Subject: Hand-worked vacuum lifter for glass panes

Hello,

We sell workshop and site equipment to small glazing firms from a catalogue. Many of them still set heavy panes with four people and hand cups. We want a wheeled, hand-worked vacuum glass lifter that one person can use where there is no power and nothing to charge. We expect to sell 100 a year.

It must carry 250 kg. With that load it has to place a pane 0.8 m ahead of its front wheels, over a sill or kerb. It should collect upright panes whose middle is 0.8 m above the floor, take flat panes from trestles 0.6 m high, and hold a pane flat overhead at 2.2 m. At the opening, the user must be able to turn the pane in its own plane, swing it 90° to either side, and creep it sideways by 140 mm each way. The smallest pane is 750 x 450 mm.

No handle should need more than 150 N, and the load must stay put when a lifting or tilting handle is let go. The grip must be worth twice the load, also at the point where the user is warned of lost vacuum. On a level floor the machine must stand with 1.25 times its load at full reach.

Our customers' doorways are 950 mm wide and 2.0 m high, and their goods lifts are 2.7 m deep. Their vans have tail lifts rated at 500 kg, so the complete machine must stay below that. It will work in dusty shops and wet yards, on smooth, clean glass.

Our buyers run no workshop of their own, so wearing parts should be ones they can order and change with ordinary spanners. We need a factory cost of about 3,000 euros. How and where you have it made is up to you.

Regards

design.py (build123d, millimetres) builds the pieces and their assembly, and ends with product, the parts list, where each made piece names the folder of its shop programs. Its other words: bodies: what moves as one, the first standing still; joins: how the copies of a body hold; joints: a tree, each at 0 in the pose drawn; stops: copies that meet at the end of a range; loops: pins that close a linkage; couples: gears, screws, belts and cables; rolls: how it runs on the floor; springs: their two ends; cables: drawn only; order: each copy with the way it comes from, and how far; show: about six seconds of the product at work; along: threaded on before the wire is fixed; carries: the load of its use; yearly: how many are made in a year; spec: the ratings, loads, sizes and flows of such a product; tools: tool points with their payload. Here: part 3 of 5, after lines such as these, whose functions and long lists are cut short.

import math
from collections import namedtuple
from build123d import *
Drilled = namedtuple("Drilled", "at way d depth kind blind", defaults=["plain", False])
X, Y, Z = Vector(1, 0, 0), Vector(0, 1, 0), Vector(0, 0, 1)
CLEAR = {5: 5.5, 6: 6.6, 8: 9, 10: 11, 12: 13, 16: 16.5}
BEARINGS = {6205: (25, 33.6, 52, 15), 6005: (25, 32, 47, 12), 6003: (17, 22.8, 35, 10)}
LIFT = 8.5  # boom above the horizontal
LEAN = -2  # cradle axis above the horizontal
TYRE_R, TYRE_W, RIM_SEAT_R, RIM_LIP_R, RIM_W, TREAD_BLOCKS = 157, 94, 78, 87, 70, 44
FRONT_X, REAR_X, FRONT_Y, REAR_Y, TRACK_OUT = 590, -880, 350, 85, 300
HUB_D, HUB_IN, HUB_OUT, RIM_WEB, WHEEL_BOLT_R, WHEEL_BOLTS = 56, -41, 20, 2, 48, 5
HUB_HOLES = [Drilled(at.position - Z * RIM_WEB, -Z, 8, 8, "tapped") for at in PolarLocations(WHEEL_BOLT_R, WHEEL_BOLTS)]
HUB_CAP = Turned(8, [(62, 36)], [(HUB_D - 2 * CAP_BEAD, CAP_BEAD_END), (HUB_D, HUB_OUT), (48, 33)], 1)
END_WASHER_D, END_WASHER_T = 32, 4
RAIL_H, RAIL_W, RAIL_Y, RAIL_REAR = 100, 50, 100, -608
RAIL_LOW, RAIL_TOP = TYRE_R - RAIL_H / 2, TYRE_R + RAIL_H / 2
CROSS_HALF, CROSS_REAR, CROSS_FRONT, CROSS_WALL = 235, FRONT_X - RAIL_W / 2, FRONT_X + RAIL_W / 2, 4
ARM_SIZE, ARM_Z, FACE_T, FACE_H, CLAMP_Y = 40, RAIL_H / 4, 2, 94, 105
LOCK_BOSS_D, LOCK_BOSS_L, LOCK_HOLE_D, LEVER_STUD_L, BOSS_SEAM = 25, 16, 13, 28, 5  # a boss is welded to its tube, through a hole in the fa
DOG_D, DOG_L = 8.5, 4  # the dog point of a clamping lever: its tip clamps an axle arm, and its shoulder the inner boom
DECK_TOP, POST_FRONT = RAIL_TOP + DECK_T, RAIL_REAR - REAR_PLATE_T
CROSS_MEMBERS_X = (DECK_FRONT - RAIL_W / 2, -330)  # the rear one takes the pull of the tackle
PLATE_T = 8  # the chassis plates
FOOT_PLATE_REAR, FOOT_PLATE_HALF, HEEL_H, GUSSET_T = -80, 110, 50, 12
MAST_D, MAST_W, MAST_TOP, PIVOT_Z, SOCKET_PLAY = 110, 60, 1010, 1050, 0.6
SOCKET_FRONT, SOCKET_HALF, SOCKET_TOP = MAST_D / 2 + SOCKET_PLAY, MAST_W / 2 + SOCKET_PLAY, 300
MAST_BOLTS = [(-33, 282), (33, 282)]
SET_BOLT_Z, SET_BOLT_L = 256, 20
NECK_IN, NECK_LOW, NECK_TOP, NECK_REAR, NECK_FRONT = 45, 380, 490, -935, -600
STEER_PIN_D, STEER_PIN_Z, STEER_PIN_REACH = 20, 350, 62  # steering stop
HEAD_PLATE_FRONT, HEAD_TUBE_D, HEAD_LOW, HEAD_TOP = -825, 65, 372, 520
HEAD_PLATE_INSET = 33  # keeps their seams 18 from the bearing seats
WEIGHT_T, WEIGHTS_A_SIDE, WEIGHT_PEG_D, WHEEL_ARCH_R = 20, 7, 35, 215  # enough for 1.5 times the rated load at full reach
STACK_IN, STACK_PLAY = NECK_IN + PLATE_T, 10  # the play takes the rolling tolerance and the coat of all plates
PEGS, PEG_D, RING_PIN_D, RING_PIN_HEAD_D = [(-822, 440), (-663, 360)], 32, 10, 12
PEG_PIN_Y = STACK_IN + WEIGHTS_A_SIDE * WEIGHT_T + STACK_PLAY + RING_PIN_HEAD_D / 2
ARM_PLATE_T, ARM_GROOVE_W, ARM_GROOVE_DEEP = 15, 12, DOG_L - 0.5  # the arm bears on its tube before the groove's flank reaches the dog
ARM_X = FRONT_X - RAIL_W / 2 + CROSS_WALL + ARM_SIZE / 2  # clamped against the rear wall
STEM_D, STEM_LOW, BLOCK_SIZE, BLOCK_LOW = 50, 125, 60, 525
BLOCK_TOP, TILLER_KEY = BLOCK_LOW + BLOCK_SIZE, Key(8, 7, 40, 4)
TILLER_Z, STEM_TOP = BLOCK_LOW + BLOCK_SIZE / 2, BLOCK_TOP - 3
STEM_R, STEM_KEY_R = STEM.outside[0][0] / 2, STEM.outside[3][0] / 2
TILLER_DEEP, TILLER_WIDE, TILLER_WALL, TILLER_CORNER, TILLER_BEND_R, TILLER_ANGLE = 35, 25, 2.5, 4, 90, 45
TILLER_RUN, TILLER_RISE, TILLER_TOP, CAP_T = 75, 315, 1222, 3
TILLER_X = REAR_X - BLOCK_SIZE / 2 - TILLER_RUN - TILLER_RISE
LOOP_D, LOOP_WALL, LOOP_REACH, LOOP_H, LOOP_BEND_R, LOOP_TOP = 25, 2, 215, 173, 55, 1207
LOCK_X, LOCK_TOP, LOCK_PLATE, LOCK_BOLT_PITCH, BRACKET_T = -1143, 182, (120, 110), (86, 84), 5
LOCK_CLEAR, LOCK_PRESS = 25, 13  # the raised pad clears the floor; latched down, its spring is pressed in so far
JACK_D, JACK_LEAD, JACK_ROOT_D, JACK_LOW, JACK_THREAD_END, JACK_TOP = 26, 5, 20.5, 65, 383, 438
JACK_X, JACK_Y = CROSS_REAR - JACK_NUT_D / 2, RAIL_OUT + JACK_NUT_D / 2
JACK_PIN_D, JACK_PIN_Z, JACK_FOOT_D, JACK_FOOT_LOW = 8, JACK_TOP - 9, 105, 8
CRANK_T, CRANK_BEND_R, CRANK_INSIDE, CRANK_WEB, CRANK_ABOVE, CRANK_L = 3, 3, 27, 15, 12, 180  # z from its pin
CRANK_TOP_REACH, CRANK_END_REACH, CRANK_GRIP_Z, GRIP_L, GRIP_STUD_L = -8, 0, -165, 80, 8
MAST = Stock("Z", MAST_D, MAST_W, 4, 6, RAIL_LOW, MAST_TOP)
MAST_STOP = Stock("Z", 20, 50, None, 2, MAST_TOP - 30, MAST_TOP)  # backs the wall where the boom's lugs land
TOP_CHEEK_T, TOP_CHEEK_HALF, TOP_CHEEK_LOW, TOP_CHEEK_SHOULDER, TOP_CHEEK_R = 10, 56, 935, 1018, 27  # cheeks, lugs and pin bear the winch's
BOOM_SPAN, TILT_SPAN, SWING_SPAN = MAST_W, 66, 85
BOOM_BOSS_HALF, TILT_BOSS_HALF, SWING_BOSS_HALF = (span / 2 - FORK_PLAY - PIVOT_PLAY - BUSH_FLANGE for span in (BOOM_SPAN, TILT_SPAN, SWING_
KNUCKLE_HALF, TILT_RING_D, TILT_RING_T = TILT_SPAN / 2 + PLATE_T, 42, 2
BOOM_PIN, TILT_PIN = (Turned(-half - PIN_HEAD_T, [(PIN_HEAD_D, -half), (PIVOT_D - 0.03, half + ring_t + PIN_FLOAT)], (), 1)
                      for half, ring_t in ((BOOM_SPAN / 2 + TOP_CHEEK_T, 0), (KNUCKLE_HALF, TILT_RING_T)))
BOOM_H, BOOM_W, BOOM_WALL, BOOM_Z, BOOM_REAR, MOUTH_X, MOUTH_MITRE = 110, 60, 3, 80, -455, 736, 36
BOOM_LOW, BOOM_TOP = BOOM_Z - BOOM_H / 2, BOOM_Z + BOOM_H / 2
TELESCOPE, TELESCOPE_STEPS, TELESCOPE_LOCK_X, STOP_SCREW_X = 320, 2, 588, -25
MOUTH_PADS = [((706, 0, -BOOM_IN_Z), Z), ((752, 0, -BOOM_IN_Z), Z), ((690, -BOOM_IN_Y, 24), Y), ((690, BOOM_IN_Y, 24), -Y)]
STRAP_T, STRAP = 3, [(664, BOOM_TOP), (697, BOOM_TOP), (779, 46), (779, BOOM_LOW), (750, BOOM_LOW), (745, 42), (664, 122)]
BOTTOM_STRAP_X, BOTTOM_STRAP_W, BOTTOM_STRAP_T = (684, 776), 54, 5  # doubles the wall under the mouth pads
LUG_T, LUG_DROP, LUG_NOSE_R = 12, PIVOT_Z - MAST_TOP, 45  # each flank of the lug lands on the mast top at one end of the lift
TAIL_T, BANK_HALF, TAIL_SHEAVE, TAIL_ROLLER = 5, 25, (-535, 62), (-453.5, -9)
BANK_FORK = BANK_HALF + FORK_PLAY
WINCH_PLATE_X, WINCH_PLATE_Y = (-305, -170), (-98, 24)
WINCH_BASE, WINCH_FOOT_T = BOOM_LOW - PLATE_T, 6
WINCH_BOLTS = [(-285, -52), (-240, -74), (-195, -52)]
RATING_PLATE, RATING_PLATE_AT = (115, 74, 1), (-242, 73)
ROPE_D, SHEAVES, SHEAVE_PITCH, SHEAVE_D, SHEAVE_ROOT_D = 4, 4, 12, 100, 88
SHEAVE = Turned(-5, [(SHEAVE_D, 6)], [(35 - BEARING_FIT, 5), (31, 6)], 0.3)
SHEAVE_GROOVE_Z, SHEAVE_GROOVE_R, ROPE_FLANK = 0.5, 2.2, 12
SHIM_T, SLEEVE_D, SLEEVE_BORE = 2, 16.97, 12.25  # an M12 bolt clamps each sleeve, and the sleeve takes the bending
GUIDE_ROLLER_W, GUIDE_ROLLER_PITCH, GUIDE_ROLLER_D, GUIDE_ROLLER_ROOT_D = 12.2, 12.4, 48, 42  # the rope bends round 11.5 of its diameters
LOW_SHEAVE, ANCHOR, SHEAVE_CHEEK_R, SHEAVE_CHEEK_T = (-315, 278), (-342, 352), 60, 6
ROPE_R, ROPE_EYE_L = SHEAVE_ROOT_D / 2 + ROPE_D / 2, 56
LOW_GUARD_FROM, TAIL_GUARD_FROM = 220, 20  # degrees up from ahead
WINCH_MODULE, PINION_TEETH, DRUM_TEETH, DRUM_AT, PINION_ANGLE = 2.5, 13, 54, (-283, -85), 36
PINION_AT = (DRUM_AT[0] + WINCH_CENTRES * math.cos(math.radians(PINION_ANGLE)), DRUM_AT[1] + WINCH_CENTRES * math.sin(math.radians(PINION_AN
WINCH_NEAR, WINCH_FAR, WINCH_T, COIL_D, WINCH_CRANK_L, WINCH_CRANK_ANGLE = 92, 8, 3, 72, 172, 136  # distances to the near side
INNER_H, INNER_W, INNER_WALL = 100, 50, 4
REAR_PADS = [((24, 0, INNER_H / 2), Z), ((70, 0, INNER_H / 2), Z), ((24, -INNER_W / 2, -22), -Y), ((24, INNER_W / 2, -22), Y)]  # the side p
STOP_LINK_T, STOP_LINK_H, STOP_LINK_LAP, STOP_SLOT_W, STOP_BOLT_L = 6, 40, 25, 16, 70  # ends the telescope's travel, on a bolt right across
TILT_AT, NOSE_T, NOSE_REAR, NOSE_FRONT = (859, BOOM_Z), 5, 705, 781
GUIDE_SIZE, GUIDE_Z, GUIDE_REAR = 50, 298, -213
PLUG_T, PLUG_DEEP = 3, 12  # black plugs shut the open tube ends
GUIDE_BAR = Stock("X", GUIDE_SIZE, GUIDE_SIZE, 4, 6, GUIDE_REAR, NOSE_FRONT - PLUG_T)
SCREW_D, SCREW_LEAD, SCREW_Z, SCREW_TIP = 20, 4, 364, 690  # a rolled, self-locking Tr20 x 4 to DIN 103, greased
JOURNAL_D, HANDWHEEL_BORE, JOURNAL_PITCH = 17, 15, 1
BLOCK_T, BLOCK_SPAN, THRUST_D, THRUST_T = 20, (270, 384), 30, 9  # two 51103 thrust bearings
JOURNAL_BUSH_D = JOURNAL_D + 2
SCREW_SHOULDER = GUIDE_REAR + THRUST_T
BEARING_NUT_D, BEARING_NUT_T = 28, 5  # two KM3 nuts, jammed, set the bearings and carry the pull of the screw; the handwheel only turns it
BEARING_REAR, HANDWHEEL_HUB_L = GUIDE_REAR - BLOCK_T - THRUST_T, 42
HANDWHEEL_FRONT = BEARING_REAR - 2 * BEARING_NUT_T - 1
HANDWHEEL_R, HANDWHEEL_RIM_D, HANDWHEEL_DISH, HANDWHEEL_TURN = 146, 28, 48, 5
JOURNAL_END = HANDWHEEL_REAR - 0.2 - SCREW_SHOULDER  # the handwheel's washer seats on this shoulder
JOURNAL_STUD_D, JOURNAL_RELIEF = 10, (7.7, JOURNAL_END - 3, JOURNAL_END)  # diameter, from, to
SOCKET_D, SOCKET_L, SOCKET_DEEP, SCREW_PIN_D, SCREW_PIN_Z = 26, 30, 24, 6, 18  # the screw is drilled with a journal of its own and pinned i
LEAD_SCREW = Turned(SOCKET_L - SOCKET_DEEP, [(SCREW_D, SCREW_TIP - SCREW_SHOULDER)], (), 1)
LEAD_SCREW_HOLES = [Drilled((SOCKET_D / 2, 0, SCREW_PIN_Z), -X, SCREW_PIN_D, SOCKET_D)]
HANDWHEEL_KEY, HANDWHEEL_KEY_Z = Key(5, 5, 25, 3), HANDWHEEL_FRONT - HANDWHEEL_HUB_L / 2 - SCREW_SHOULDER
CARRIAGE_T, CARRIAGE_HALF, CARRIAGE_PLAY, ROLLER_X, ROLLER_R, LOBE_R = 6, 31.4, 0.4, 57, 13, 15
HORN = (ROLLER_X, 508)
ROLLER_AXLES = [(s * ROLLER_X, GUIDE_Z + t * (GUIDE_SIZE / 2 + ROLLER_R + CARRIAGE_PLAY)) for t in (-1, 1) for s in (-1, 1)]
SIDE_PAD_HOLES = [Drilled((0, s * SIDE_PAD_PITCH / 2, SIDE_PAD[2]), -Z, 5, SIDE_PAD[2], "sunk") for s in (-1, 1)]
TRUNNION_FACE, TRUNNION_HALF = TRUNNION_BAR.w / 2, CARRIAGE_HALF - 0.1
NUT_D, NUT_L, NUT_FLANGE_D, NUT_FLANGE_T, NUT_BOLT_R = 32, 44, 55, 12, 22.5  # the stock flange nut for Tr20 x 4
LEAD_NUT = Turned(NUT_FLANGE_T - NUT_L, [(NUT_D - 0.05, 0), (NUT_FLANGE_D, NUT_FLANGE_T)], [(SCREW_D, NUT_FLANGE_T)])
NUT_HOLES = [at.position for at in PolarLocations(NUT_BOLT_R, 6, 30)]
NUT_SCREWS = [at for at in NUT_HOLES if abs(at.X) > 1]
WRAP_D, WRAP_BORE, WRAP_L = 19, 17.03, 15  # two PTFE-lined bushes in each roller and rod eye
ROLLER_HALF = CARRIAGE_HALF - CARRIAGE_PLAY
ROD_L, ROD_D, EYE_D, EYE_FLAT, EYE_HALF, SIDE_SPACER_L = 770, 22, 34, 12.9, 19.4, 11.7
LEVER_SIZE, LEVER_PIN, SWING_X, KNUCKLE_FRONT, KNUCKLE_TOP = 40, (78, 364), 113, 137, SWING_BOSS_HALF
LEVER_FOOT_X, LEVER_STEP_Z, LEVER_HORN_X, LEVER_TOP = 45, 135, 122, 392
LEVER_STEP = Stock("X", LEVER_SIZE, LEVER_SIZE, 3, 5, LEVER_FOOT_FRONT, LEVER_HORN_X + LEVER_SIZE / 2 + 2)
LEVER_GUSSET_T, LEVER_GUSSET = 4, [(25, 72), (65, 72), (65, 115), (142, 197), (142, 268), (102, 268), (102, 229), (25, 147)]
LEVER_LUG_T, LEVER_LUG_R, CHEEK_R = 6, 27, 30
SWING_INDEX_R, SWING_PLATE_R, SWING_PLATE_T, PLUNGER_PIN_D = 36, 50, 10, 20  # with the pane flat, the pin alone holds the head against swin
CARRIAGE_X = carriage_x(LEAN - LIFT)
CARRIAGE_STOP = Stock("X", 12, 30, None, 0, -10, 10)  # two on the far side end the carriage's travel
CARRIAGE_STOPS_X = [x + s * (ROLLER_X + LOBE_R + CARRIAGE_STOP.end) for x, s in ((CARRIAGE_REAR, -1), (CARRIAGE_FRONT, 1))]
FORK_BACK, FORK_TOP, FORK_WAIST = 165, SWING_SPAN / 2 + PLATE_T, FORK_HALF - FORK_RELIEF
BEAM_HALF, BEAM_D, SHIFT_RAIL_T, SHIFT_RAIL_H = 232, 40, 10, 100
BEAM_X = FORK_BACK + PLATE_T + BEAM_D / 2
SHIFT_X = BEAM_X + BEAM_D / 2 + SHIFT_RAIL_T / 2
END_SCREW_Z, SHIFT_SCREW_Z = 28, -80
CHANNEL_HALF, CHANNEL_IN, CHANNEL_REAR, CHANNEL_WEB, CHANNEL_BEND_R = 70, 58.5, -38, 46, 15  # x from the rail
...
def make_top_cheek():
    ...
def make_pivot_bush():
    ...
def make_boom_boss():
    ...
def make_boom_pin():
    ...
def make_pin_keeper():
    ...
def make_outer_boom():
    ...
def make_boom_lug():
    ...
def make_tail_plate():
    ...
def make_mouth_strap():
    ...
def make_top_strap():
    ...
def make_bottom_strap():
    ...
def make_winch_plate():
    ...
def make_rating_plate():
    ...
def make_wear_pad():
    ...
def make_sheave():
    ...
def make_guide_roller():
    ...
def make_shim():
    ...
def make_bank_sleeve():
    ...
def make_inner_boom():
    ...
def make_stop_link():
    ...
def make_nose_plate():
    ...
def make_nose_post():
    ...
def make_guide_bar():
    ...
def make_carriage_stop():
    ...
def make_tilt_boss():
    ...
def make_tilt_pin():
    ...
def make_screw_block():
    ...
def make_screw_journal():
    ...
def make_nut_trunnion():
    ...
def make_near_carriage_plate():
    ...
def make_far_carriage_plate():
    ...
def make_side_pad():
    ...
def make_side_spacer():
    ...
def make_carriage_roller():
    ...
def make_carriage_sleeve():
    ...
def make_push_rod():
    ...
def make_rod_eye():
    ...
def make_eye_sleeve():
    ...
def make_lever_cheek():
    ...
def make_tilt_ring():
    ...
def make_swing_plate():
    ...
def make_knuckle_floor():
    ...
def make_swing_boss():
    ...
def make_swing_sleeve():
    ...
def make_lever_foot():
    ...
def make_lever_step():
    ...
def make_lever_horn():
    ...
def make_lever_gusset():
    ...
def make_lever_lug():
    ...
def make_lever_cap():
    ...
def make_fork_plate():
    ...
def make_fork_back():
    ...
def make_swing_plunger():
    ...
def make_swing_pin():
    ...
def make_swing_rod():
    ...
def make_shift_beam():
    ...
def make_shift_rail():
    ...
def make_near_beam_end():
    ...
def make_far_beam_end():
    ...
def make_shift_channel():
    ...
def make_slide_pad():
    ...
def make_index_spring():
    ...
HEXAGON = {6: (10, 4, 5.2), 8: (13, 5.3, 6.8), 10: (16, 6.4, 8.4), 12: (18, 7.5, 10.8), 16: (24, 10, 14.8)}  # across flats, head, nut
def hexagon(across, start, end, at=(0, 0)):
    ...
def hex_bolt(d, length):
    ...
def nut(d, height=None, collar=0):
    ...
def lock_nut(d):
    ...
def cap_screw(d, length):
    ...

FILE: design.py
def sunk_screw(d, length):
    with BuildPart() as screw:
        revolve(outline([(0, 0), (1.12 * d, 0), (d / 2, -0.62 * d), (d / 2, -length), (0, -length)], Plane.XZ), Axis.Z)
    return screw.part


def button_screw(d, length):
    with BuildPart() as screw:
        revolve(outline([(0, 0.55 * d), (0.65 * d, 0.55 * d, 0.5 * d), (0.95 * d, 0.1 * d), (0.95 * d, 0), (d / 2, 0), (d / 2, -length), (0, -length)], Plane.XZ), Axis.Z)
    return screw.part


def pin(d, start, end):
    with BuildPart() as piece:
        disc(d, start, end)
    return piece.part


def spring_pin(d, length):
    with BuildPart() as piece:
        add(ring(d, 0.6 * d, length))
        slab((0, d), (-0.4, 0.4), (0, length), Mode.SUBTRACT)
    return piece.part


def inner_ring(number):
    bore, shoulder, _, width = BEARINGS[number]
    return ring(shoulder, bore, width)


def outer_ring(number):
    _, shoulder, outside, width = BEARINGS[number]
    return ring(outside, shoulder + 0.4, width)


def parallel_key(key):
    with BuildPart() as piece:
        with BuildSketch():
            SlotOverall(key.length, key.w)
        extrude(amount=key.h)
    return piece.part


def make_rope_eye():
    """The rope's end round a thimble, with its swaged ferrule; x along the rope."""
    ferrule = 22
    with BuildPart() as eye:
        extrude(wrapped([(0, 0, 16), (ROPE_EYE_L - ferrule, 0, ROPE_D)]), 4, both=True)
        extrude(wrapped([(0, 0, SLEEVE_D / 2 + 0.1), (22, 0, 1.5)]), 4, both=True, mode=Mode.SUBTRACT)
        with BuildSketch(Plane.YZ.offset(ROPE_EYE_L)):
            SlotOverall(3 * ROPE_D, 2 * ROPE_D)
        extrude(amount=-ferrule)
    return eye.part


def make_tyre():
    half, r = TYRE_W / 2, TYRE_R
    side = [(RIM_SEAT_R, RIM_W / 2 - 3), (RIM_LIP_R, RIM_W / 2 - 3), (RIM_LIP_R + 2, half - 8), (116, half + 1, 60), (r - 8, half - 5, 18), (r - 2, 23)]
    tread = [(r - 5.5, 22), (r - 5, 19), (r - 1.2, 18), (r, 9), (r - 4, 8), (r - 4, 5), (r, 4)]
    with BuildPart() as tyre:
        revolve(outline(side + tread + [(p[0], -p[1], *p[2:]) for p in (side + tread)[::-1]], Plane.XZ), Axis.Z)
        for s in (-1, 1):
            with BuildSketch(Plane.XZ) as sipe:
                add(outline([(r + 1, 0), (r - 3.5, 0), (r - 7, s * 26), (r - 14, s * 37), (r - 28, s * half), (r + 1, s * half)]))
            cut = extrude(sipe.sketch, 2.5, both=True, mode=Mode.PRIVATE)
            with PolarLocations(0, TREAD_BLOCKS, s * 90 / TREAD_BLOCKS):
                add(cut, mode=Mode.SUBTRACT)
    return tyre.part


def make_rim():
    lip = RIM_W / 2
    side = [(HUB_D / 2 + 0.2, RIM_WEB), (64, RIM_WEB, 6), (71, 20), (RIM_SEAT_R - 3, lip, 6), (RIM_LIP_R, lip), (RIM_LIP_R, lip - 3), (RIM_SEAT_R, lip - 3)]
    with BuildPart() as rim:
        revolve(outline(side + [(p[0], -p[1], *p[2:]) for p in side[::-1]], Plane.XZ), Axis.Z)
        pierce(PolarLocations(WHEEL_BOLT_R, WHEEL_BOLTS).locations, CLEAR[8])
        with Locations(Rot(0, 0, 180) * Pos(64, 0, 20) * Rot(0, -50, 0)):  # valve
            Cylinder(4, 26)
    return rim.part


def make_hub_cap():
    return turned(HUB_CAP)


def tube_plug(tube):
    with BuildPart() as plug:
        for less, start, end, mode in ((0, 0, PLUG_T, Mode.ADD), (tube.wall, -PLUG_DEEP, 0, Mode.ADD), (tube.wall + 2, -PLUG_DEEP, 0, Mode.SUBTRACT)):
            with BuildSketch(Plane.XY.offset(start)) as plan:
                RectangleRounded(tube.w - 2 * less, tube.h - 2 * less, max(tube.r - less, 1))
            extrude(plan.sketch, end - start, mode=mode)
    return plug.part


def make_ring_pin():
    with BuildPart() as piece:
        disc(RING_PIN_D, -88, 0)
        disc(RING_PIN_HEAD_D, 0, 8)
        with Locations(Pos(0, 0, 17) * Rot(90, 0, 0)):
            Torus(13, 1.2)
    return piece.part


def make_detent_pin():
    with BuildPart() as piece:
        add(make_ring_pin())
        with Locations((0, RING_PIN_D / 2 - 1.4, -SPINDLE_D - 1.5)):  # sprung ball
            Sphere(2)
    return piece.part


def make_lever_stud():
    with BuildPart() as stud:
        disc(12, -LEVER_STUD_L, 0)
        disc(DOG_D, -LEVER_STUD_L - DOG_L, -LEVER_STUD_L)
        hexagon(17, 0, 10)
    return stud.part


def make_lever_handle():
    with BuildPart() as handle:
        disc(21, 10, 28)
        fillet(handle.edges().sort_by(Axis.Z)[-1], 4)
        for x, z, w, h in ((4, 19, 14, 13), (32, 26, 11, 9), (56, 30, 13, 9)):
            with BuildSketch(Plane.YZ.offset(x)):
                with Locations((0, z)):
                    RectangleRounded(w, h, 3)
        loft()
    return handle.part


def make_floor_lock():
    with BuildPart() as body:
        slab((-60, 60), (-55, 55), (-6, 0))
        pierce(GridLocations(*LOCK_BOLT_PITCH, 2, 2).locations, CLEAR[8])
        disc(38, -85, -6)
        for side in (-1, 1):  # toggle links and release pedal
            extrude(outline([(15, -6), (50, -6), (42, -65), (20, -100), (-40, -96), (-112, -76), (-108, -66), (-30, -80), (8, -70)], Plane.XZ.offset(side * 19)), 2, both=True)
        slab((-122, -88), (-22, 22), (-73, -65))
        disc(28.2, -101, -6, mode=Mode.SUBTRACT)
    return body.part


def make_floor_lock_foot():
    floor = LOCK_CLEAR - LOCK_TOP
    with BuildPart() as foot:
        revolve(outline([(0, floor), (42, floor), (42, floor + 7), (14, floor + 13), (14, -6), (0, -6)], Plane.XZ), Axis.Z)
        extrude(outline([(0, -104), (0, -126), (-125, -122), (-162, -134), (-164, -130), (-135, -108)], Plane.XZ), 13, both=True)  # tread pedal
    return foot.part


def make_jack_foot():
    top = JACK_LOW - JACK_FOOT_LOW
    with BuildPart() as foot:
        revolve(outline([(0, 0), (JACK_FOOT_D / 2, 0), (JACK_FOOT_D / 2, 12, 3), (24, 16), (24, 36, 3), (0, 36)], Plane.XZ), Axis.Z)
        hexagon(27, 36, top)
        for at in PolarLocations(19, 2, 90):  # the screws that keep the disc on its ball
            disc(8, 33, 40, tuple(at.position)[:2])
        disc(12, top, top + 17)
    return foot.part


def make_crank_grip():
    with BuildPart() as grip:
        revolve(outline([(0, -GRIP_STUD_L), (3, -GRIP_STUD_L), (3, 0), (8, 0), (8, 8), (12.5, GRIP_L, 5), (0, GRIP_L)], Plane.XZ), Axis.Z)
    return grip.part


def make_clevis_pin():
    half = CRANK_INSIDE / 2 + CRANK_T + 0.2
    with BuildPart() as piece:
        disc(JACK_PIN_D, -half - 3, half)
        disc(12, half, half + 2)
        disc(JACK_PIN_D, -half - 0.75, -half, mode=Mode.SUBTRACT)
        disc(6, -half - 0.75, -half)
    return piece.part


def make_crank_clip():
    with BuildPart() as clip:
        add(ring(12, 6, 0.7))
        slab((0, 6), (-2.65, 2.65), (0, 0.7), Mode.SUBTRACT)
    return clip.part


def make_handwheel():
    """z forward from the hub's front face."""
    with BuildPart() as wheel:
        revolve(outline([(0, 0), (22, 0, 4), (30, -14, 8), (28, -HANDWHEEL_HUB_L, 4), (0, -HANDWHEEL_HUB_L)], Plane.XZ), Axis.Z)
        with Locations((0, 0, -HANDWHEEL_DISH)):
            Torus(HANDWHEEL_R, HANDWHEEL_RIM_D / 2)
        for turn in (0, 120, 240):
            for x, z, w, h in ((16, -22, 19, 12), (85, -33, 14, 9), (HANDWHEEL_R, -HANDWHEEL_DISH, 18, 9)):
                with BuildSketch(Plane((*polar(x, turn), z), x_dir=(*polar(1, turn + 90), 0), z_dir=(*polar(1, turn), 0))):
                    Ellipse(w, h)
            loft()
        with Locations((*polar(HANDWHEEL_R - 8, 240), -HANDWHEEL_DISH - 50)):  # revolving grip
            Cone(12.5, 9, 100)
        Hole(HANDWHEEL_BORE / 2)
        slab((0, 9.8), (-HANDWHEEL_KEY.w / 2, HANDWHEEL_KEY.w / 2), (-HANDWHEEL_HUB_L, 0), Mode.SUBTRACT)
    return wheel.part


def spur_gear(teeth, turn):
    """The outline of a winch gear, with a tooth at the angle turn."""
    pitch, angle = WINCH_MODULE * teeth / 2, math.radians(20)
    base, points = pitch * math.cos(angle), []
    radii = [pitch + WINCH_MODULE * k for k in (-1.25, -0.4, 0.3, 0.95)]
    for k in range(teeth):
        for side, rows in ((-1, radii), (1, radii[::-1])):
            for r in rows:
                roll = math.acos(min(base / r, 1))
                half = (math.pi / 2 - 0.08) / teeth + math.tan(angle) - angle - math.tan(roll) + roll
                points.append(polar(r, turn + 360 * k / teeth + side * math.degrees(half)))
    return outline(points)


# The winch's parts are drawn with x along the boom, y above its pivot and z toward the crank.
def make_winch_frame():
    x0, x1 = WINCH_PLATE_X[0] + 5, WINCH_PLATE_X[1] - 2
    with BuildPart() as frame:
        slab((x0, x1), (WINCH_BASE - WINCH_FOOT_T, WINCH_BASE), (WINCH_FAR - WINCH_T, WINCH_NEAR + WINCH_T))
        cheek = wrapped([(x1, WINCH_BASE, 0), (x0, WINCH_BASE, 0), (*DRUM_AT, 16), (x1 - 8, -58, 8)])
        for z in (WINCH_FAR - WINCH_T, WINCH_NEAR):
            extrude(Pos(0, 0, z) * cheek, WINCH_T)
        disc(10, WINCH_FAR, WINCH_NEAR + 7, (x1 - 10, -57))  # spacer rod
        disc(10, WINCH_NEAR, WINCH_NEAR + 7, (x0 + 11, -7))  # rivet
        disc(12, 0, WINCH_NEAR + WINCH_T, DRUM_AT)  # drum bolt
        hexagon(18, WINCH_NEAR + WINCH_T, WINCH_NEAR + WINCH_T + 7, DRUM_AT)
        disc(14.2, 0, WINCH_NEAR + WINCH_T, PINION_AT, Mode.SUBTRACT)
        pawl = (PINION_AT[0] - 44, PINION_AT[1] + 28)
        disc(10, WINCH_NEAR, WINCH_NEAR + 22, pawl)  # pawl on its bolt
        extrude(Pos(0, 0, WINCH_NEAR + 14) * wrapped([(*pawl, 8), (*polar(27, 112, PINION_AT), 1.5)]), 5)
        for x, y in WINCH_BOLTS:
            drill([Drilled((x, WINCH_BASE, -y), -Y, CLEAR[10], WINCH_FOOT_T)])
    return frame.part


def make_winch_drum():
    with BuildPart() as drum:
        extrude(Pos(0, 0, WINCH_NEAR - 14) * spur_gear(DRUM_TEETH, PINION_ANGLE), 8)
        add(Pos(0, 0, WINCH_NEAR - 6) * ring(92, 82, 2))  # stiffening bead
        hexagon(10, WINCH_NEAR - 6, WINCH_NEAR - 2, polar(27, -75))  # rope clamp
        disc(120, WINCH_NEAR - 17, WINCH_NEAR - 14)
        disc(120, WINCH_FAR + 5, WINCH_FAR + 8)
        disc(45, WINCH_FAR + 8, WINCH_NEAR - 17)
        disc(22, WINCH_FAR + 0.3, WINCH_NEAR - 0.3)
        Hole(6.1)
    return drum.part


def make_rope_coil():
    turns, start = 14, WINCH_FAR + 10
    crests = [point for k in range(turns) for point in ((COIL_D / 2 - 1.5, start + ROPE_D * k), (COIL_D / 2, start + ROPE_D * (k + 0.3)), (COIL_D / 2, start + ROPE_D * (k + 0.7)))]
    with BuildPart() as wound:
        revolve(outline([(22.5, start), *crests, (COIL_D / 2 - 1.5, start + ROPE_D * turns), (22.5, start + ROPE_D * turns)], Plane.XZ), Axis.Z)
    return wound.part


def make_winch_crank():
    """Pinion shaft, load brake (a ratchet wheel between friction washers, clamped by the threaded hub) and crank."""
    face, grip = WINCH_NEAR + WINCH_T, polar(WINCH_CRANK_L, WINCH_CRANK_ANGLE)
    with BuildPart() as crank:
        disc(14, 0, face + 50)
        disc(20, WINCH_FAR + 0.3, WINCH_FAR + 4)
        extrude(Pos(0, 0, WINCH_NEAR - 14) * spur_gear(PINION_TEETH, PINION_ANGLE + 180 + 180 / PINION_TEETH), 13.7)
        disc(40, face + 0.3, face + 8)
        disc(44, face + 8, face + 19)
        extrude(Pos(0, 0, face + 11) * outline([polar(r, 30 * k + turn) for k in range(12) for r, turn in ((22.5, 0), (25, 27))]), 5)
        disc(40, face + 19, face + 25)
        disc(26, face + 25, face + 36)
        extrude(Pos(0, 0, face + 36) * wrapped([(0, 0, 16), (*grip, 13)]), 6)
        hexagon(18, face + 42, face + 52)
        with Locations((*grip, face + 84)):
            Cone(10, 12, 84)
    return crank.part


def make_thrust_washer(bore, outside):
    return ring(outside, bore, THRUST_T / 2)


def make_bearing_nut():
    with BuildPart() as piece:
        add(ring(BEARING_NUT_D, JOURNAL_D, BEARING_NUT_T))
        with PolarLocations(BEARING_NUT_D / 2, 4):
            Box(4, 4, 2 * BEARING_NUT_T, mode=Mode.SUBTRACT)
    return piece.part


def make_lead_screw():
    return turned(LEAD_SCREW, LEAD_SCREW_HOLES)

def make_lead_nut():
    return turned(LEAD_NUT, [Drilled(at, Z, CLEAR[6], NUT_FLANGE_T) for at in NUT_HOLES])


def make_shift_screw():
    return turned(SHIFT_SCREW, SHIFT_SCREW_HOLES)


def make_shift_nut():
    return sawn(SHIFT_NUT, SHIFT_NUT_HOLES)


def make_vent_ring():
    with BuildPart() as piece:
        with Locations(Pos(0, 0, VENT_RING_R) * Rot(90, 0, 0)):
            Torus(VENT_RING_R, 0.8)
    return piece.part


def make_vacuum_gauge():
    """z from its seat to its dial."""
    with BuildPart() as gauge:
        disc(GAUGE_STUD_D, -GAUGE_STUD_L, 0)
        hexagon(14, 0, GAUGE_NECK)
        disc(GAUGE_D, GAUGE_NECK, GAUGE_NECK + GAUGE_T)
    return gauge.part


def make_swing_knob():
    with BuildPart() as knob:
        revolve(outline([(0, 0), (8, 0), (7, 6), (12.5, 9), (12.5, SWING_KNOB_H, 3), (0, SWING_KNOB_H)], Plane.XZ), Axis.Z)
        disc(INDEX_ROD_D, 0, SWING_KNOB_FLOOR, mode=Mode.SUBTRACT)
    return knob.part


def make_cup_plunger():
    with BuildPart() as body:
        disc(10, -PIN_BOSS.end, 0)
        hexagon(13, 0, 18)
        disc(CUP_PIN_D + 0.1, -PIN_BOSS.end, 13, mode=Mode.SUBTRACT)
        Hole(2.1)
    return body.part


def make_cup_pin():
    with BuildPart() as plunger:
        disc(CUP_PIN_D, -PIN_BOSS.end - 6, 6)
        disc(4, 6, 18)
        disc(7, 18, 25)
        with Locations(Pos(0, 0, 35) * Rot(0, 90, 0)):
            Torus(13, 1.2)
    return plunger.part


def make_ball_knob():
    with BuildPart() as knob:
        Sphere(BALL_KNOB_D / 2)
        disc(BALL_KNOB_D, -BALL_KNOB_D, BALL_KNOB_FLAT, mode=Mode.SUBTRACT)
        disc(INDEX_ROD_D, -BALL_KNOB_D, BALL_KNOB_FLOOR, mode=Mode.SUBTRACT)
    return knob.part


def make_plunger_seal():
    d = SEAL_GROOVE[0]
    with BuildPart() as seal:
        revolve(outline([(d / 2, 0), (d / 2 + 0.8, 0), (d / 2 + 1.2, 2.5), (BARREL_BORE / 2 - 1.2, 2.5), (BARREL_BORE / 2 - 0.6, 0), (BARREL_BORE / 2 + 0.4, 0), (BARREL_BORE / 2 - 0.2, 4.5), (d / 2, 4.5)], Plane.XZ), Axis.Z)
    return seal.part


def o_ring(bore, cord):
    with BuildPart() as seal:
        Torus((bore + cord) / 2, cord / 2)
    return seal.part


def ball(d):
    with BuildPart() as piece:
        Sphere(d / 2)
    return piece.part


# ======== Where the links stand

# The way in which a piece's z points.
NEAR, FAR, FORE, DOWN = Rot(90, 0, 0), Rot(-90, 0, 0), Rot(0, 90, 0), Rot(180, 0, 0)
FACING = Location(Plane.YZ)

PIVOT = Pos(0, 0, PIVOT_Z)
BOOM = PIVOT * Rot(0, -LIFT, 0)
BOOM_AXIS, GUIDE = BOOM * Pos(0, 0, BOOM_Z), BOOM * Pos(0, 0, GUIDE_Z)
CARRIAGE = BOOM * Pos(CARRIAGE_X, 0, 0)
SCREW = BOOM * Pos(0, 0, SCREW_Z) * FACING * Rot(0, 0, HANDWHEEL_TURN)
HEAD = BOOM * Pos(TILT_AT[0], 0, TILT_AT[1]) * Rot(0, LIFT - LEAN, 0)
SWING, SLIDE, CRADLE, INDEX = (HEAD * Pos(x, 0, 0) for x in (SWING_X, SHIFT_X, CRADLE_X, INDEX_X))
HORN_PIN, LEVER_EYE = CARRIAGE * Pos(HORN[0], 0, HORN[1]), HEAD * Pos(LEVER_PIN[0], 0, LEVER_PIN[1])
ROD = Location(Plane(HORN_PIN.position, x_dir=LEVER_EYE.position - HORN_PIN.position, z_dir=-Y))
EYES = [ROD, ROD * Pos(ROD_L, 0, 0) * Rot(0, 0, 180)]
STEER = Pos(REAR_X, 0, 0)
LOCK = Pos(LOCK_X, 0, LOCK_TOP)
ARMS = [Pos(0, 0, TYRE_R) * turn for turn in (DOWN, Rot())]  # near, far
WHEELS = [Pos(x, s * y, TYRE_R) * out for x, y in ((FRONT_X, FRONT_Y), (REAR_X, REAR_Y)) for s, out in ((-1, NEAR), (1, FAR))]
WHEEL_BEARINGS = [at * Pos(0, 0, z) for at in WHEELS for z in (HUB_IN, HUB_OUT - BEARINGS[6005][3])]
JACKS = [Pos(JACK_X, -JACK_Y, 0), Pos(JACK_X, JACK_Y, 0) * Rot(0, 0, 180)]
CRANKS = [at * Pos(0, 0, JACK_PIN_Z) for at in JACKS]
AXLE_CLAMPS = [Pos(CROSS_FRONT, s * CLAMP_Y, TYRE_R + s * ARM_Z) * FORE for s in (-1, 1)]
BOOM_CLAMP = BOOM_AXIS * Pos(TELESCOPE_LOCK_X, -BOOM_W / 2, 0) * NEAR
BOOM_STOP = BOOM_AXIS * Pos(STOP_SCREW_X, BOOM_W / 2, 0) * FAR
LEVERS = [*(at * Pos(0, 0, ARM_X + ARM_SIZE / 2 - ARM_GROOVE_DEEP + DOG_L + LEVER_STUD_L - CROSS_FRONT) for at in AXLE_CLAMPS), BOOM_CLAMP * Pos(0, 0, LEVER_STUD_L - (BOOM_W - INNER_W) / 2) * Rot(0, 0, -80)]
LOW_BANK, ANCHOR_PIN = (Pos(x, 0, z) * NEAR for x, z in (LOW_SHEAVE, ANCHOR))
TAIL_BANK, GUIDE_BANK = (BOOM * Pos(x, 0, z) * NEAR for x, z in (TAIL_SHEAVE, TAIL_ROLLER))
BANK_PINS = [(LOW_BANK, SHEAVE_CHEEK_T), (ANCHOR_PIN, SHEAVE_CHEEK_T), (TAIL_BANK, TAIL_T), (GUIDE_BANK, TAIL_T)]
SHEAVE_PLACES = [bank * Pos(0, 0, SHEAVE_PITCH * (k - (SHEAVES - 1) / 2)) for bank in (LOW_BANK, TAIL_BANK) for k in range(SHEAVES)]
LAST_FALL = TAIL_BANK.position + X * ROPE_R - ANCHOR_PIN.position
ROPE_EYE = Location(Plane((ANCHOR[0], SHEAVE_PLACES[0].position.Y - SHEAVE_GROOVE_Z, ANCHOR[1]), x_dir=LAST_FALL, z_dir=-Y))
GUIDE_ROLLERS = [GUIDE_BANK * Pos(0, 0, GUIDE_ROLLER_PITCH * (k - (SHEAVES - 1) / 2)) for k in range(SHEAVES)]
WINCH = BOOM * NEAR
PIVOTS = [(PIVOT * NEAR, BOOM_BOSS_HALF), (HEAD * NEAR, TILT_BOSS_HALF), (SWING * DOWN, SWING_BOSS_HALF)]
BOOM_PIN_AT, TILT_PIN_AT = PIVOT * NEAR * Rot(0, 0, -90), HEAD * NEAR  # x toward the keeper
SCREWED_ENDS = [*(at * Pos(0, 0, HUB_OUT) for at in WHEELS), STEER * Pos(0, 0, BLOCK_TOP), *(at * Pos(0, 0, pin.outside[-1][1]) for at, pin in ((BOOM_PIN_AT, BOOM_PIN), (TILT_PIN_AT, TILT_PIN)))]
TRUNNION = CARRIAGE * Pos(0, 0, SCREW_Z) * NEAR
NUT_SEAT = TRUNNION * Pos(TRUNNION_FACE, 0, 0) * FORE
AXLES = [CARRIAGE * Pos(x, 0, z) * NEAR for x, z in ROLLER_AXLES]
SIDE_PADS = [CARRIAGE * Pos(s * ROLLER_X, t * CARRIAGE_HALF, GUIDE_Z) * inward for t, inward in ((-1, FAR), (1, NEAR)) for s in (-1, 1)]
STUDS = [SLIDE * side * Pos(x, y, 0) for side in (Rot(), DOWN) for x, y in SHIFT_ROLLERS]
STUD_ROOT = CHANNEL_IN - SLIDE_PAD_T - TRACK_ROLLER_W
GRIP_SEATS = [at * Pos(0, CRANK_WEB + CRANK_T, CRANK_GRIP_Z) * FAR for at in CRANKS]
SHIFT_AXIS = SLIDE * Pos(0, 0, SHIFT_SCREW_Z) * NEAR
KNOB, COLLAR = (SHIFT_AXIS * side * Pos(0, 0, KNOB_Y) for side in (Rot(), DOWN))
SWING_LOCK = SWING * Pos(SWING_INDEX_R, 0, FORK_TOP)
CRADLE_ARMS = [CRADLE * Rot(angle, 0, 0) for angle in (180, 0, -90)]  # near, far, low
CUPS = [CRADLE * place * Location(Plane((0, 0, 0), x_dir=Z, z_dir=X)) for place in (Pos(0, -CUP_R, 0), Pos(0, CUP_R, 0), Pos(0, 0, -CUP_R) * Rot(-90, 0, 0))]
PUMPS = [at * Pos(0, 0, PUMP_Z) * FACING for at in CUPS]  # z along the barrel, y toward the pane


def pair(inside, t):
    """Two upright plates with a gap of twice inside between them, the near one first."""
    return [Pos(0, -inside, 0) * NEAR, Pos(0, inside + t, 0) * NEAR]


def ends(at, half):
    """Two places that look outward along z, half from the middle."""
    return [at * Pos(0, 0, half), at * DOWN * Pos(0, 0, half)]


def copies(shape, places):
    return [at * shape for at in places]


if __name__ == "__main__":
    assembly = Compound(children=[
        *copies(make_rail(), [Pos(0, s * RAIL_Y, TYRE_R) for s in (-1, 1)]),  # Rail
        *copies(make_cross_tube(), [at * Pos(FRONT_X, 0, ARM_Z) for at in ARMS]),  # Cross tube
        Pos(CROSS_FRONT, 0, TYRE_R) * FACING * make_face_plate(),  # Face plate-1
        *copies(make_lock_boss(), [*AXLE_CLAMPS, BOOM_CLAMP, BOOM_STOP]),  # Lock boss
        *copies(make_cross_member(), [Pos(x, 0, TYRE_R) for x in CROSS_MEMBERS_X]),  # Cross member
        Pos(POST_FRONT, 0, 0) * FACING * make_rear_plate(),  # Rear plate-1
        Pos(0, 0, RAIL_TOP) * make_deck(),  # Deck-1
        Pos(0, 0, RAIL_LOW - PLATE_T) * make_foot_plate(),  # Foot plate-1
        *copies(make_foot_cheek(), pair(SOCKET_HALF, PLATE_T)),  # Foot cheek
        Pos(-SOCKET_FRONT - PLATE_T, 0, 0) * FACING * make_heel_plate(),  # Heel plate-1
        Pos(SOCKET_FRONT, 0, 0) * FACING * make_mast_gusset(),  # Mast gusset-1
        Pos(POST_FRONT - RAIL_W / 2, 0, 0) * make_post(),  # Post-1
        *copies(make_neck_plate(), pair(NECK_IN, PLATE_T)),  # Neck plate
        *copies(make_head_plate(), [STEER * Pos(0, 0, z) for z in (HEAD_LOW + HEAD_PLATE_INSET, HEAD_TOP - HEAD_PLATE_INSET - PLATE_T)]),  # Head plate
        STEER * make_head_tube(),  # Head tube-1
        *copies(make_peg(), [Pos(x, 0, z) for x, z in PEGS]),  # Peg
        *copies(make_sheave_cheek(), pair(BANK_FORK, SHEAVE_CHEEK_T)),  # Sheave cheek
        *copies(make_rope_guard(), [LOW_BANK * Rot(0, 0, LOW_GUARD_FROM), TAIL_BANK * Rot(0, 0, TAIL_GUARD_FROM)]),  # Rope guard
        *copies(make_jack_nut(), JACKS),  # Jack nut
        *copies(make_counterweight(), [pair(STACK_IN + k * WEIGHT_T, WEIGHT_T)[side] for side in (0, 1) for k in range(WEIGHTS_A_SIDE)]),  # Counterweight
        *copies(make_ring_pin(), [Pos(x, s * PEG_PIN_Y, z + PEG_D / 2) for s in (-1, 1) for x, z in PEGS]),  # Ring pin

        *copies(make_axle_arm(), [at * Pos(ARM_X, 0, ARM_Z) for at in ARMS]),  # Axle arm
        *copies(make_arm_plate(), [at * Pos(FRONT_X, CROSS_HALF, 0) * FAR for at in ARMS]),  # Arm plate
        *copies(make_stub_axle(), WHEELS[:2]),  # Stub axle
        *copies(make_lever_stud(), LEVERS),  # Lever stud
        *copies(make_lever_handle(), LEVERS),  # Lever handle
        *copies(make_wheel_hub(), WHEELS),  # Wheel hub
        *copies(inner_ring(6005), WHEEL_BEARINGS),  # Wheel bearing inner
        *copies(outer_ring(6005), WHEEL_BEARINGS),  # Wheel bearing outer
        *copies(make_hub_spacer(), WHEELS),  # Hub spacer
        *copies(make_end_washer(), SCREWED_ENDS),  # End washer
        *copies(hex_bolt(12, 25), [at * Pos(0, 0, END_WASHER_T) for at in SCREWED_ENDS]),  # End screw
        *copies(make_rim(), WHEELS),  # Rim
        *copies(make_tyre(), WHEELS),  # Tyre
        *copies(hex_bolt(8, 12), [at * Pos(Vector(hole.at) + Z * 2 * RIM_WEB) for at in WHEELS for hole in HUB_HOLES]),  # Wheel bolt
        *copies(make_hub_cap(), WHEELS),  # Hub cap

        STEER * make_steering_stem(),  # Steering stem-1
        STEER * Pos(0, 0, STEER_PIN_Z) * make_steering_pin(),  # Steering pin-1
        *copies(inner_ring(6205), [STEER * Pos(0, 0, z) for z in (HEAD_LOW, HEAD_TOP - BEARINGS[6205][3])]),  # Steering bearing inner
        *copies(outer_ring(6205), [STEER * Pos(0, 0, z) for z in (HEAD_LOW, HEAD_TOP - BEARINGS[6205][3])]),  # Steering bearing outer
        STEER * make_head_spacer(),  # Head spacer-1
        STEER * Pos(0, 0, TYRE_R) * FAR * make_rear_axle(),  # Rear axle-1
        *copies(make_axle_spacer(), ends(STEER * Pos(0, 0, TYRE_R) * NEAR, STEM_R)),  # Axle spacer
        STEER * Pos(0, 0, HEAD_TOP) * make_stem_spacer(),  # Stem spacer-1
        *copies(make_lock_bracket(), pair(STEM_R, BRACKET_T)),  # Lock bracket
        LOCK * make_lock_plate(),  # Lock plate-1
        LOCK * make_floor_lock(),  # Floor lock-1
        LOCK * make_floor_lock_foot(),  # Floor lock foot-1
        *copies(hex_bolt(8, 25), [LOCK * at * Pos(0, 0, PLATE_T) for at in GridLocations(*LOCK_BOLT_PITCH, 2, 2)]),  # Lock bolt
        *copies(lock_nut(8), [LOCK * at * Pos(0, 0, -6) * DOWN for at in GridLocations(*LOCK_BOLT_PITCH, 2, 2)]),  # Lock bolt nut
        STEER * Pos(STEM_KEY_R - TILLER_KEY.deep, 0, TILLER_Z) * FORE * parallel_key(TILLER_KEY),  # Tiller key-1
        STEER * Pos(0, 0, BLOCK_LOW) * make_tiller_block(),  # Tiller block-1
        STEER * Pos(-BLOCK_SIZE / 2, 0, TILLER_Z) * make_tiller(),  # Tiller-1
        Pos(TILLER_X, 0, TILLER_TOP) * make_tiller_cap(),  # Tiller cap-1
        *copies(make_tiller_loop(), [Pos(TILLER_X, 0, LOOP_TOP) * Rot(0, 0, turn) * Pos(0, TILLER_WIDE / 2, 0) for turn in (180, 0)]),  # Tiller loop

        *copies(make_jack_screw(), JACKS),  # Jack screw
        *copies(make_jack_foot(), [at * Pos(0, 0, JACK_FOOT_LOW) for at in JACKS]),  # Jack foot
        *copies(make_jack_crank(), CRANKS),  # Jack crank
        *copies(nut(6), GRIP_SEATS),  # Grip nut
        *copies(make_crank_grip(), [at * Pos(0, 0, HEXAGON[6][2]) for at in GRIP_SEATS]),  # Crank grip
        *copies(make_clevis_pin(), [at * FORE for at in CRANKS]),  # Crank pin
        *copies(make_crank_clip(), [at * FORE * Pos(0, 0, -CRANK_INSIDE / 2 - CRANK_T - 0.925) for at in CRANKS]),  # Crank clip

        Pos() * make_mast(),  # Mast-1
        *copies(make_mast_sleeve(), [Pos(x, 0, z) for x, z in MAST_BOLTS]),  # Mast sleeve
        *copies(make_mast_stop(), [Pos(s * (MAST_D / 2 - MAST.wall - MAST_STOP.w / 2), 0, 0) for s in (-1, 1)]),  # Mast stop
        *copies(make_top_cheek(), pair(MAST_W / 2, TOP_CHEEK_T)),  # Top cheek
        *copies(hex_bolt(12, 100), [Pos(x, -SOCKET_HALF - PLATE_T, z) * NEAR for x, z in MAST_BOLTS]),  # Mast bolt
        *copies(lock_nut(12), [Pos(x, SOCKET_HALF + PLATE_T, z) * FAR for x, z in MAST_BOLTS]),  # Mast nut
        Pos(MAST_D / 2 + SET_BOLT_L, 0, SET_BOLT_Z) * FORE * hex_bolt(12, SET_BOLT_L),  # Set bolt-1
        Pos(SOCKET_FRONT + GUSSET_T, 0, SET_BOLT_Z) * FORE * nut(12, 6),  # Set nut-1
        *copies(make_pivot_bush(), [end for at, half in PIVOTS for end in ends(at, half)]),  # Pivot bush
        BOOM_PIN_AT * make_boom_pin(),  # Boom pin-1
        BOOM_PIN_AT * Pos(0, 0, BOOM_PIN.start) * make_pin_keeper(),  # Boom pin keeper-1
        SWING * Pos(0, 0, FORK_TOP) * Rot(0, 0, 30) * lock_nut(16),  # Pivot nut-1
        SWING * DOWN * Pos(0, 0, FORK_TOP) * hex_bolt(16, 130),  # Swing bolt-1

        BOOM_AXIS * make_outer_boom(),  # Outer boom-1
        *copies(make_boom_lug(), [BOOM * at for at in pair(BOOM_BOSS_HALF - LUG_T, LUG_T)]),  # Boom lug
        BOOM * NEAR * make_boom_boss(),  # Boom boss-1
        *copies(make_tail_plate(), [BOOM * at for at in pair(BANK_FORK, TAIL_T)]),  # Tail plate
        *copies(make_mouth_strap(), [BOOM * at for at in pair(BOOM_W / 2, STRAP_T)]),  # Mouth strap
        BOOM * Pos(0, 0, BOOM_TOP) * make_top_strap(),  # Top strap-1
        BOOM * Pos(0, 0, BOOM_LOW - BOTTOM_STRAP_T) * make_bottom_strap(),  # Bottom strap-1
        BOOM_STOP * Pos(0, 0, LOCK_BOSS_L) * hex_bolt(12, STOP_BOLT_L),  # Stop bolt-1
        BOOM * Pos(0, 0, WINCH_BASE) * make_winch_plate(),  # Winch plate-1
        BOOM * Pos(RATING_PLATE_AT[0], -BOOM_W / 2, RATING_PLATE_AT[1]) * NEAR * make_rating_plate(),  # Rating plate-1
        *copies(make_wear_pad(), [BOOM_AXIS * Location(Plane(at, z_dir=out)) for at, out in MOUTH_PADS + REAR_PADS]),  # Wear pad
        WINCH * make_winch_frame(),  # Winch frame-1
        WINCH * Pos(DRUM_AT) * make_winch_drum(),  # Winch drum-1
        WINCH * Pos(DRUM_AT) * make_rope_coil(),  # Winch coil-1
        WINCH * Pos(PINION_AT) * make_winch_crank(),  # Winch crank-1
        *copies(hex_bolt(10, 30), [BOOM * Pos(x, y, BOOM_LOW) for x, y in WINCH_BOLTS]),  # Winch bolt
        *copies(lock_nut(10), [BOOM * Pos(x, y, WINCH_BASE - WINCH_FOOT_T) * DOWN for x, y in WINCH_BOLTS]),  # Winch nut
        ROPE_EYE * make_rope_eye(),  # Rope eye-1
        *copies(make_sheave(), SHEAVE_PLACES),  # Sheave
        *copies(inner_ring(6003), [at * Pos(0, 0, SHEAVE.start) for at in SHEAVE_PLACES]),  # Sheave bearing inner
        *copies(outer_ring(6003), [at * Pos(0, 0, SHEAVE.start) for at in SHEAVE_PLACES]),  # Sheave bearing outer
        *copies(make_shim(), [bank * Pos(0, 0, SHEAVE_PITCH * k - BANK_HALF) for bank in (LOW_BANK, TAIL_BANK) for k in range(SHEAVES + 1)]),  # Shim
        *copies(make_bank_sleeve(), [at for at, _ in BANK_PINS]),  # Bank sleeve
        *copies(make_guide_roller(), GUIDE_ROLLERS),  # Guide roller
        *copies(hex_bolt(12, 80), [at * Pos(0, 0, BANK_FORK + t) for at, t in BANK_PINS]),  # Bank bolt
        *copies(lock_nut(12), [at * DOWN * Pos(0, 0, BANK_FORK + t) for at, t in BANK_PINS]),  # Bank nut

        BOOM_AXIS * make_inner_boom(),  # Inner boom-1
        BOOM_AXIS * Pos(0, INNER_W / 2 - INNER_WALL, 0) * NEAR * make_stop_link(),  # Stop link-1
        *copies(make_nose_plate(), [BOOM * at for at in pair(INNER_W / 2, NOSE_T)]),  # Nose plate
        BOOM * Pos(NOSE_REAR + 3 + GUIDE_SIZE / 2, 0, 0) * make_nose_post(),  # Nose post-1
        GUIDE * make_guide_bar(),  # Guide bar-1
        GUIDE * Pos(GUIDE_BAR.end, 0, 0) * FORE * tube_plug(GUIDE_BAR),  # Guide bar plug-1
        *copies(make_carriage_stop(), [GUIDE * Pos(x, (GUIDE_SIZE + CARRIAGE_STOP.w) / 2, 0) for x in CARRIAGE_STOPS_X]),  # Carriage stop
        HEAD * NEAR * make_tilt_boss(),  # Tilt boss-1

        BOOM * Pos(GUIDE_REAR - BLOCK_T / 2, 0, SCREW_Z) * FACING * make_screw_block(),  # Screw block-1
        SCREW * Pos(0, 0, GUIDE_REAR - BLOCK_T) * ring(JOURNAL_BUSH_D, JOURNAL_D + 0.03, BLOCK_T),  # Journal bush-1
        *copies(make_thrust_washer(JOURNAL_D + 1, THRUST_D), ends(SCREW * Pos(0, 0, GUIDE_REAR - BLOCK_T / 2), BLOCK_T / 2)),  # Thrust housing washer
        *copies(make_thrust_washer(JOURNAL_D, THRUST_D - 0.2), ends(SCREW * Pos(0, 0, GUIDE_REAR - BLOCK_T / 2), BLOCK_T / 2 + THRUST_T / 2)),  # Thrust shaft washer
        SCREW * Pos(0, 0, SCREW_SHOULDER) * make_lead_screw(),  # Lead screw-1
        SCREW * Pos(0, 0, SCREW_SHOULDER) * make_screw_journal(),  # Screw journal-1
        SCREW * Pos(-SOCKET_D / 2, 0, SCREW_SHOULDER + SCREW_PIN_Z) * FORE * spring_pin(SCREW_PIN_D, SOCKET_D),  # Screw pin-1
        *copies(make_bearing_nut(), [SCREW * Pos(0, 0, BEARING_REAR - k * BEARING_NUT_T) for k in (1, 2)]),  # Bearing nut
        SCREW * Pos(HANDWHEEL_BORE / 2 - HANDWHEEL_KEY.deep, 0, SCREW_SHOULDER + HANDWHEEL_KEY_Z) * FORE * parallel_key(HANDWHEEL_KEY),  # Handwheel key-1
        SCREW * Pos(0, 0, HANDWHEEL_FRONT) * make_handwheel(),  # Handwheel-1
        SCREW * Pos(0, 0, SCREW_SHOULDER + JOURNAL_END) * DOWN * ring(20, 10.5, 2),  # Handwheel washer-1
        SCREW * Pos(0, 0, SCREW_SHOULDER + JOURNAL_END - 2) * DOWN * lock_nut(JOURNAL_STUD_D),  # Handwheel nut-1

        CARRIAGE * pair(CARRIAGE_HALF, CARRIAGE_T)[0] * make_near_carriage_plate(),  # Near carriage plate-1
        CARRIAGE * pair(CARRIAGE_HALF, CARRIAGE_T)[1] * make_far_carriage_plate(),  # Far carriage plate-1
        TRUNNION * make_nut_trunnion(),  # Nut trunnion-1
        NUT_SEAT * make_lead_nut(),  # Lead nut-1
        *copies(cap_screw(6, 25), [NUT_SEAT * Pos(at + Z * NUT_FLANGE_T) for at in NUT_SCREWS]),  # Lead nut screw
        *copies(make_side_pad(), SIDE_PADS),  # Side pad
        *copies(sunk_screw(5, 12), [at * Pos(hole.at) for at in SIDE_PADS for hole in SIDE_PAD_HOLES]),  # Pad screw
        *copies(make_side_spacer(), ends(EYES[0], CARRIAGE_HALF - SIDE_SPACER_L)),  # Side spacer
        *copies(make_carriage_sleeve(), AXLES + EYES[:1]),  # Carriage sleeve
        *copies(make_carriage_roller(), AXLES),  # Carriage roller
        *copies(ring(WRAP_D, WRAP_BORE, WRAP_L), [end for places, half in ((AXLES, ROLLER_HALF), (EYES, EYE_HALF)) for at in places for end in ends(at, half - WRAP_L)]),  # Wrapped bush
        *copies(hex_bolt(12, 90), [at * Pos(0, 0, CARRIAGE_HALF + CARRIAGE_T) for at in AXLES + EYES[:1]]),  # Carriage bolt
        *copies(lock_nut(12), [at * DOWN * Pos(0, 0, CARRIAGE_HALF + CARRIAGE_T) for at in AXLES + EYES[:1]]),  # Carriage nut
        ROD * make_push_rod(),  # Push rod-1
        *copies(make_rod_eye(), EYES),  # Rod eye
        EYES[1] * make_eye_sleeve(),  # Eye sleeve-1
        EYES[1] * Pos(0, 0, LEVER_SIZE / 2 + LEVER_LUG_T) * hex_bolt(12, 70),  # Lever bolt-1
        EYES[1] * DOWN * Pos(0, 0, LEVER_SIZE / 2 + LEVER_LUG_T) * lock_nut(12),  # Lever nut-1

        TILT_PIN_AT * make_tilt_pin(),  # Tilt pin-1
        TILT_PIN_AT * Pos(0, 0, TILT_PIN.start) * make_pin_keeper(),  # Tilt pin keeper-1
        *copies(make_lever_cheek(), [HEAD * at for at in pair(TILT_SPAN / 2, PLATE_T)]),  # Lever cheek
        TILT_PIN_AT * Pos(0, 0, KNUCKLE_HALF) * make_tilt_ring(),  # Tilt ring-1
        HEAD * Pos(0, 0, KNUCKLE_TOP - SWING_PLATE_T) * make_swing_plate(),  # Swing plate-1
        HEAD * Pos(0, 0, -KNUCKLE_TOP) * make_knuckle_floor(),  # Knuckle floor-1
        SWING * make_swing_boss(),  # Swing boss-1
        HEAD * Pos(LEVER_FOOT_X, 0, 0) * make_lever_foot(),  # Lever foot-1
        HEAD * Pos(0, 0, LEVER_STEP_Z) * make_lever_step(),  # Lever step-1
        HEAD * Pos(LEVER_STEP.end, 0, LEVER_STEP_Z) * FORE * tube_plug(LEVER_STEP),  # Lever plug-1
        HEAD * Pos(LEVER_HORN_X, 0, 0) * make_lever_horn(),  # Lever horn-1
        *copies(make_lever_gusset(), [HEAD * at for at in pair(LEVER_SIZE / 2, LEVER_GUSSET_T)]),  # Lever gusset
        *copies(make_lever_lug(), [HEAD * at for at in pair(LEVER_SIZE / 2, LEVER_LUG_T)]),  # Lever lug
        HEAD * Pos(LEVER_HORN_X, 0, LEVER_TOP) * make_lever_cap(),  # Lever cap-1

        SWING * make_swing_sleeve(),  # Swing sleeve-1
        *copies(make_fork_plate(), ends(SWING, SWING_SPAN / 2)),  # Fork plate
        HEAD * Pos(FORK_BACK, 0, 0) * FORE * make_fork_back(),  # Fork back-1
        SWING_LOCK * make_swing_plunger(),  # Swing plunger-1
        SWING_LOCK * make_swing_pin(),  # Swing pin-1
        SWING_LOCK * Pos(0, 0, SWING_ROD_LOW) * make_swing_rod(),  # Swing rod-1
        SWING_LOCK * Pos(0, 0, SWING_SPRING_Z) * make_index_spring(),  # Index spring-2
        SWING_LOCK * Pos(0, 0, SWING_PLUNGER_H) * make_swing_knob(),  # Swing knob-1
        HEAD * Pos(BEAM_X, 0, 0) * make_shift_beam(),  # Shift beam-1
        SLIDE * make_shift_rail(),  # Shift rail-1
        SLIDE * pair(BEAM_HALF, PLATE_T)[0] * make_near_beam_end(),  # Near beam end-1
        SLIDE * pair(BEAM_HALF, PLATE_T)[1] * make_far_beam_end(),  # Far beam end-1
        *copies(sunk_screw(6, 20), [end for s in (-1, 1) for end in ends(SLIDE * Pos(0, 0, s * END_SCREW_Z) * NEAR, BEAM_HALF + PLATE_T)]),  # Beam end screw
        SLIDE * make_shift_channel(),  # Shift channel-1
        *copies(make_slide_pad(), ends(SLIDE, CHANNEL_IN - SLIDE_PAD_T / 2)),  # Slide pad
        *copies(cap_screw(5, 14), [at * Pos(0, s * SLIDE_PAD_SCREW_Y, 0) for at in ends(SLIDE, CHANNEL_OUT) for s in (-1, 1)]),  # Slide pad screw
        *copies(ring(TRACK_ROLLER_WASHER, 12, TRACK_ROLLER_W), [at * Pos(0, 0, STUD_ROOT) for at in STUDS]),  # Shift roller inner
        *copies(ring(TRACK_ROLLER_D, TRACK_ROLLER_WASHER + 0.2, TRACK_ROLLER_W - 1), [at * Pos(0, 0, STUD_ROOT + 0.5) for at in STUDS]),  # Shift roller outer
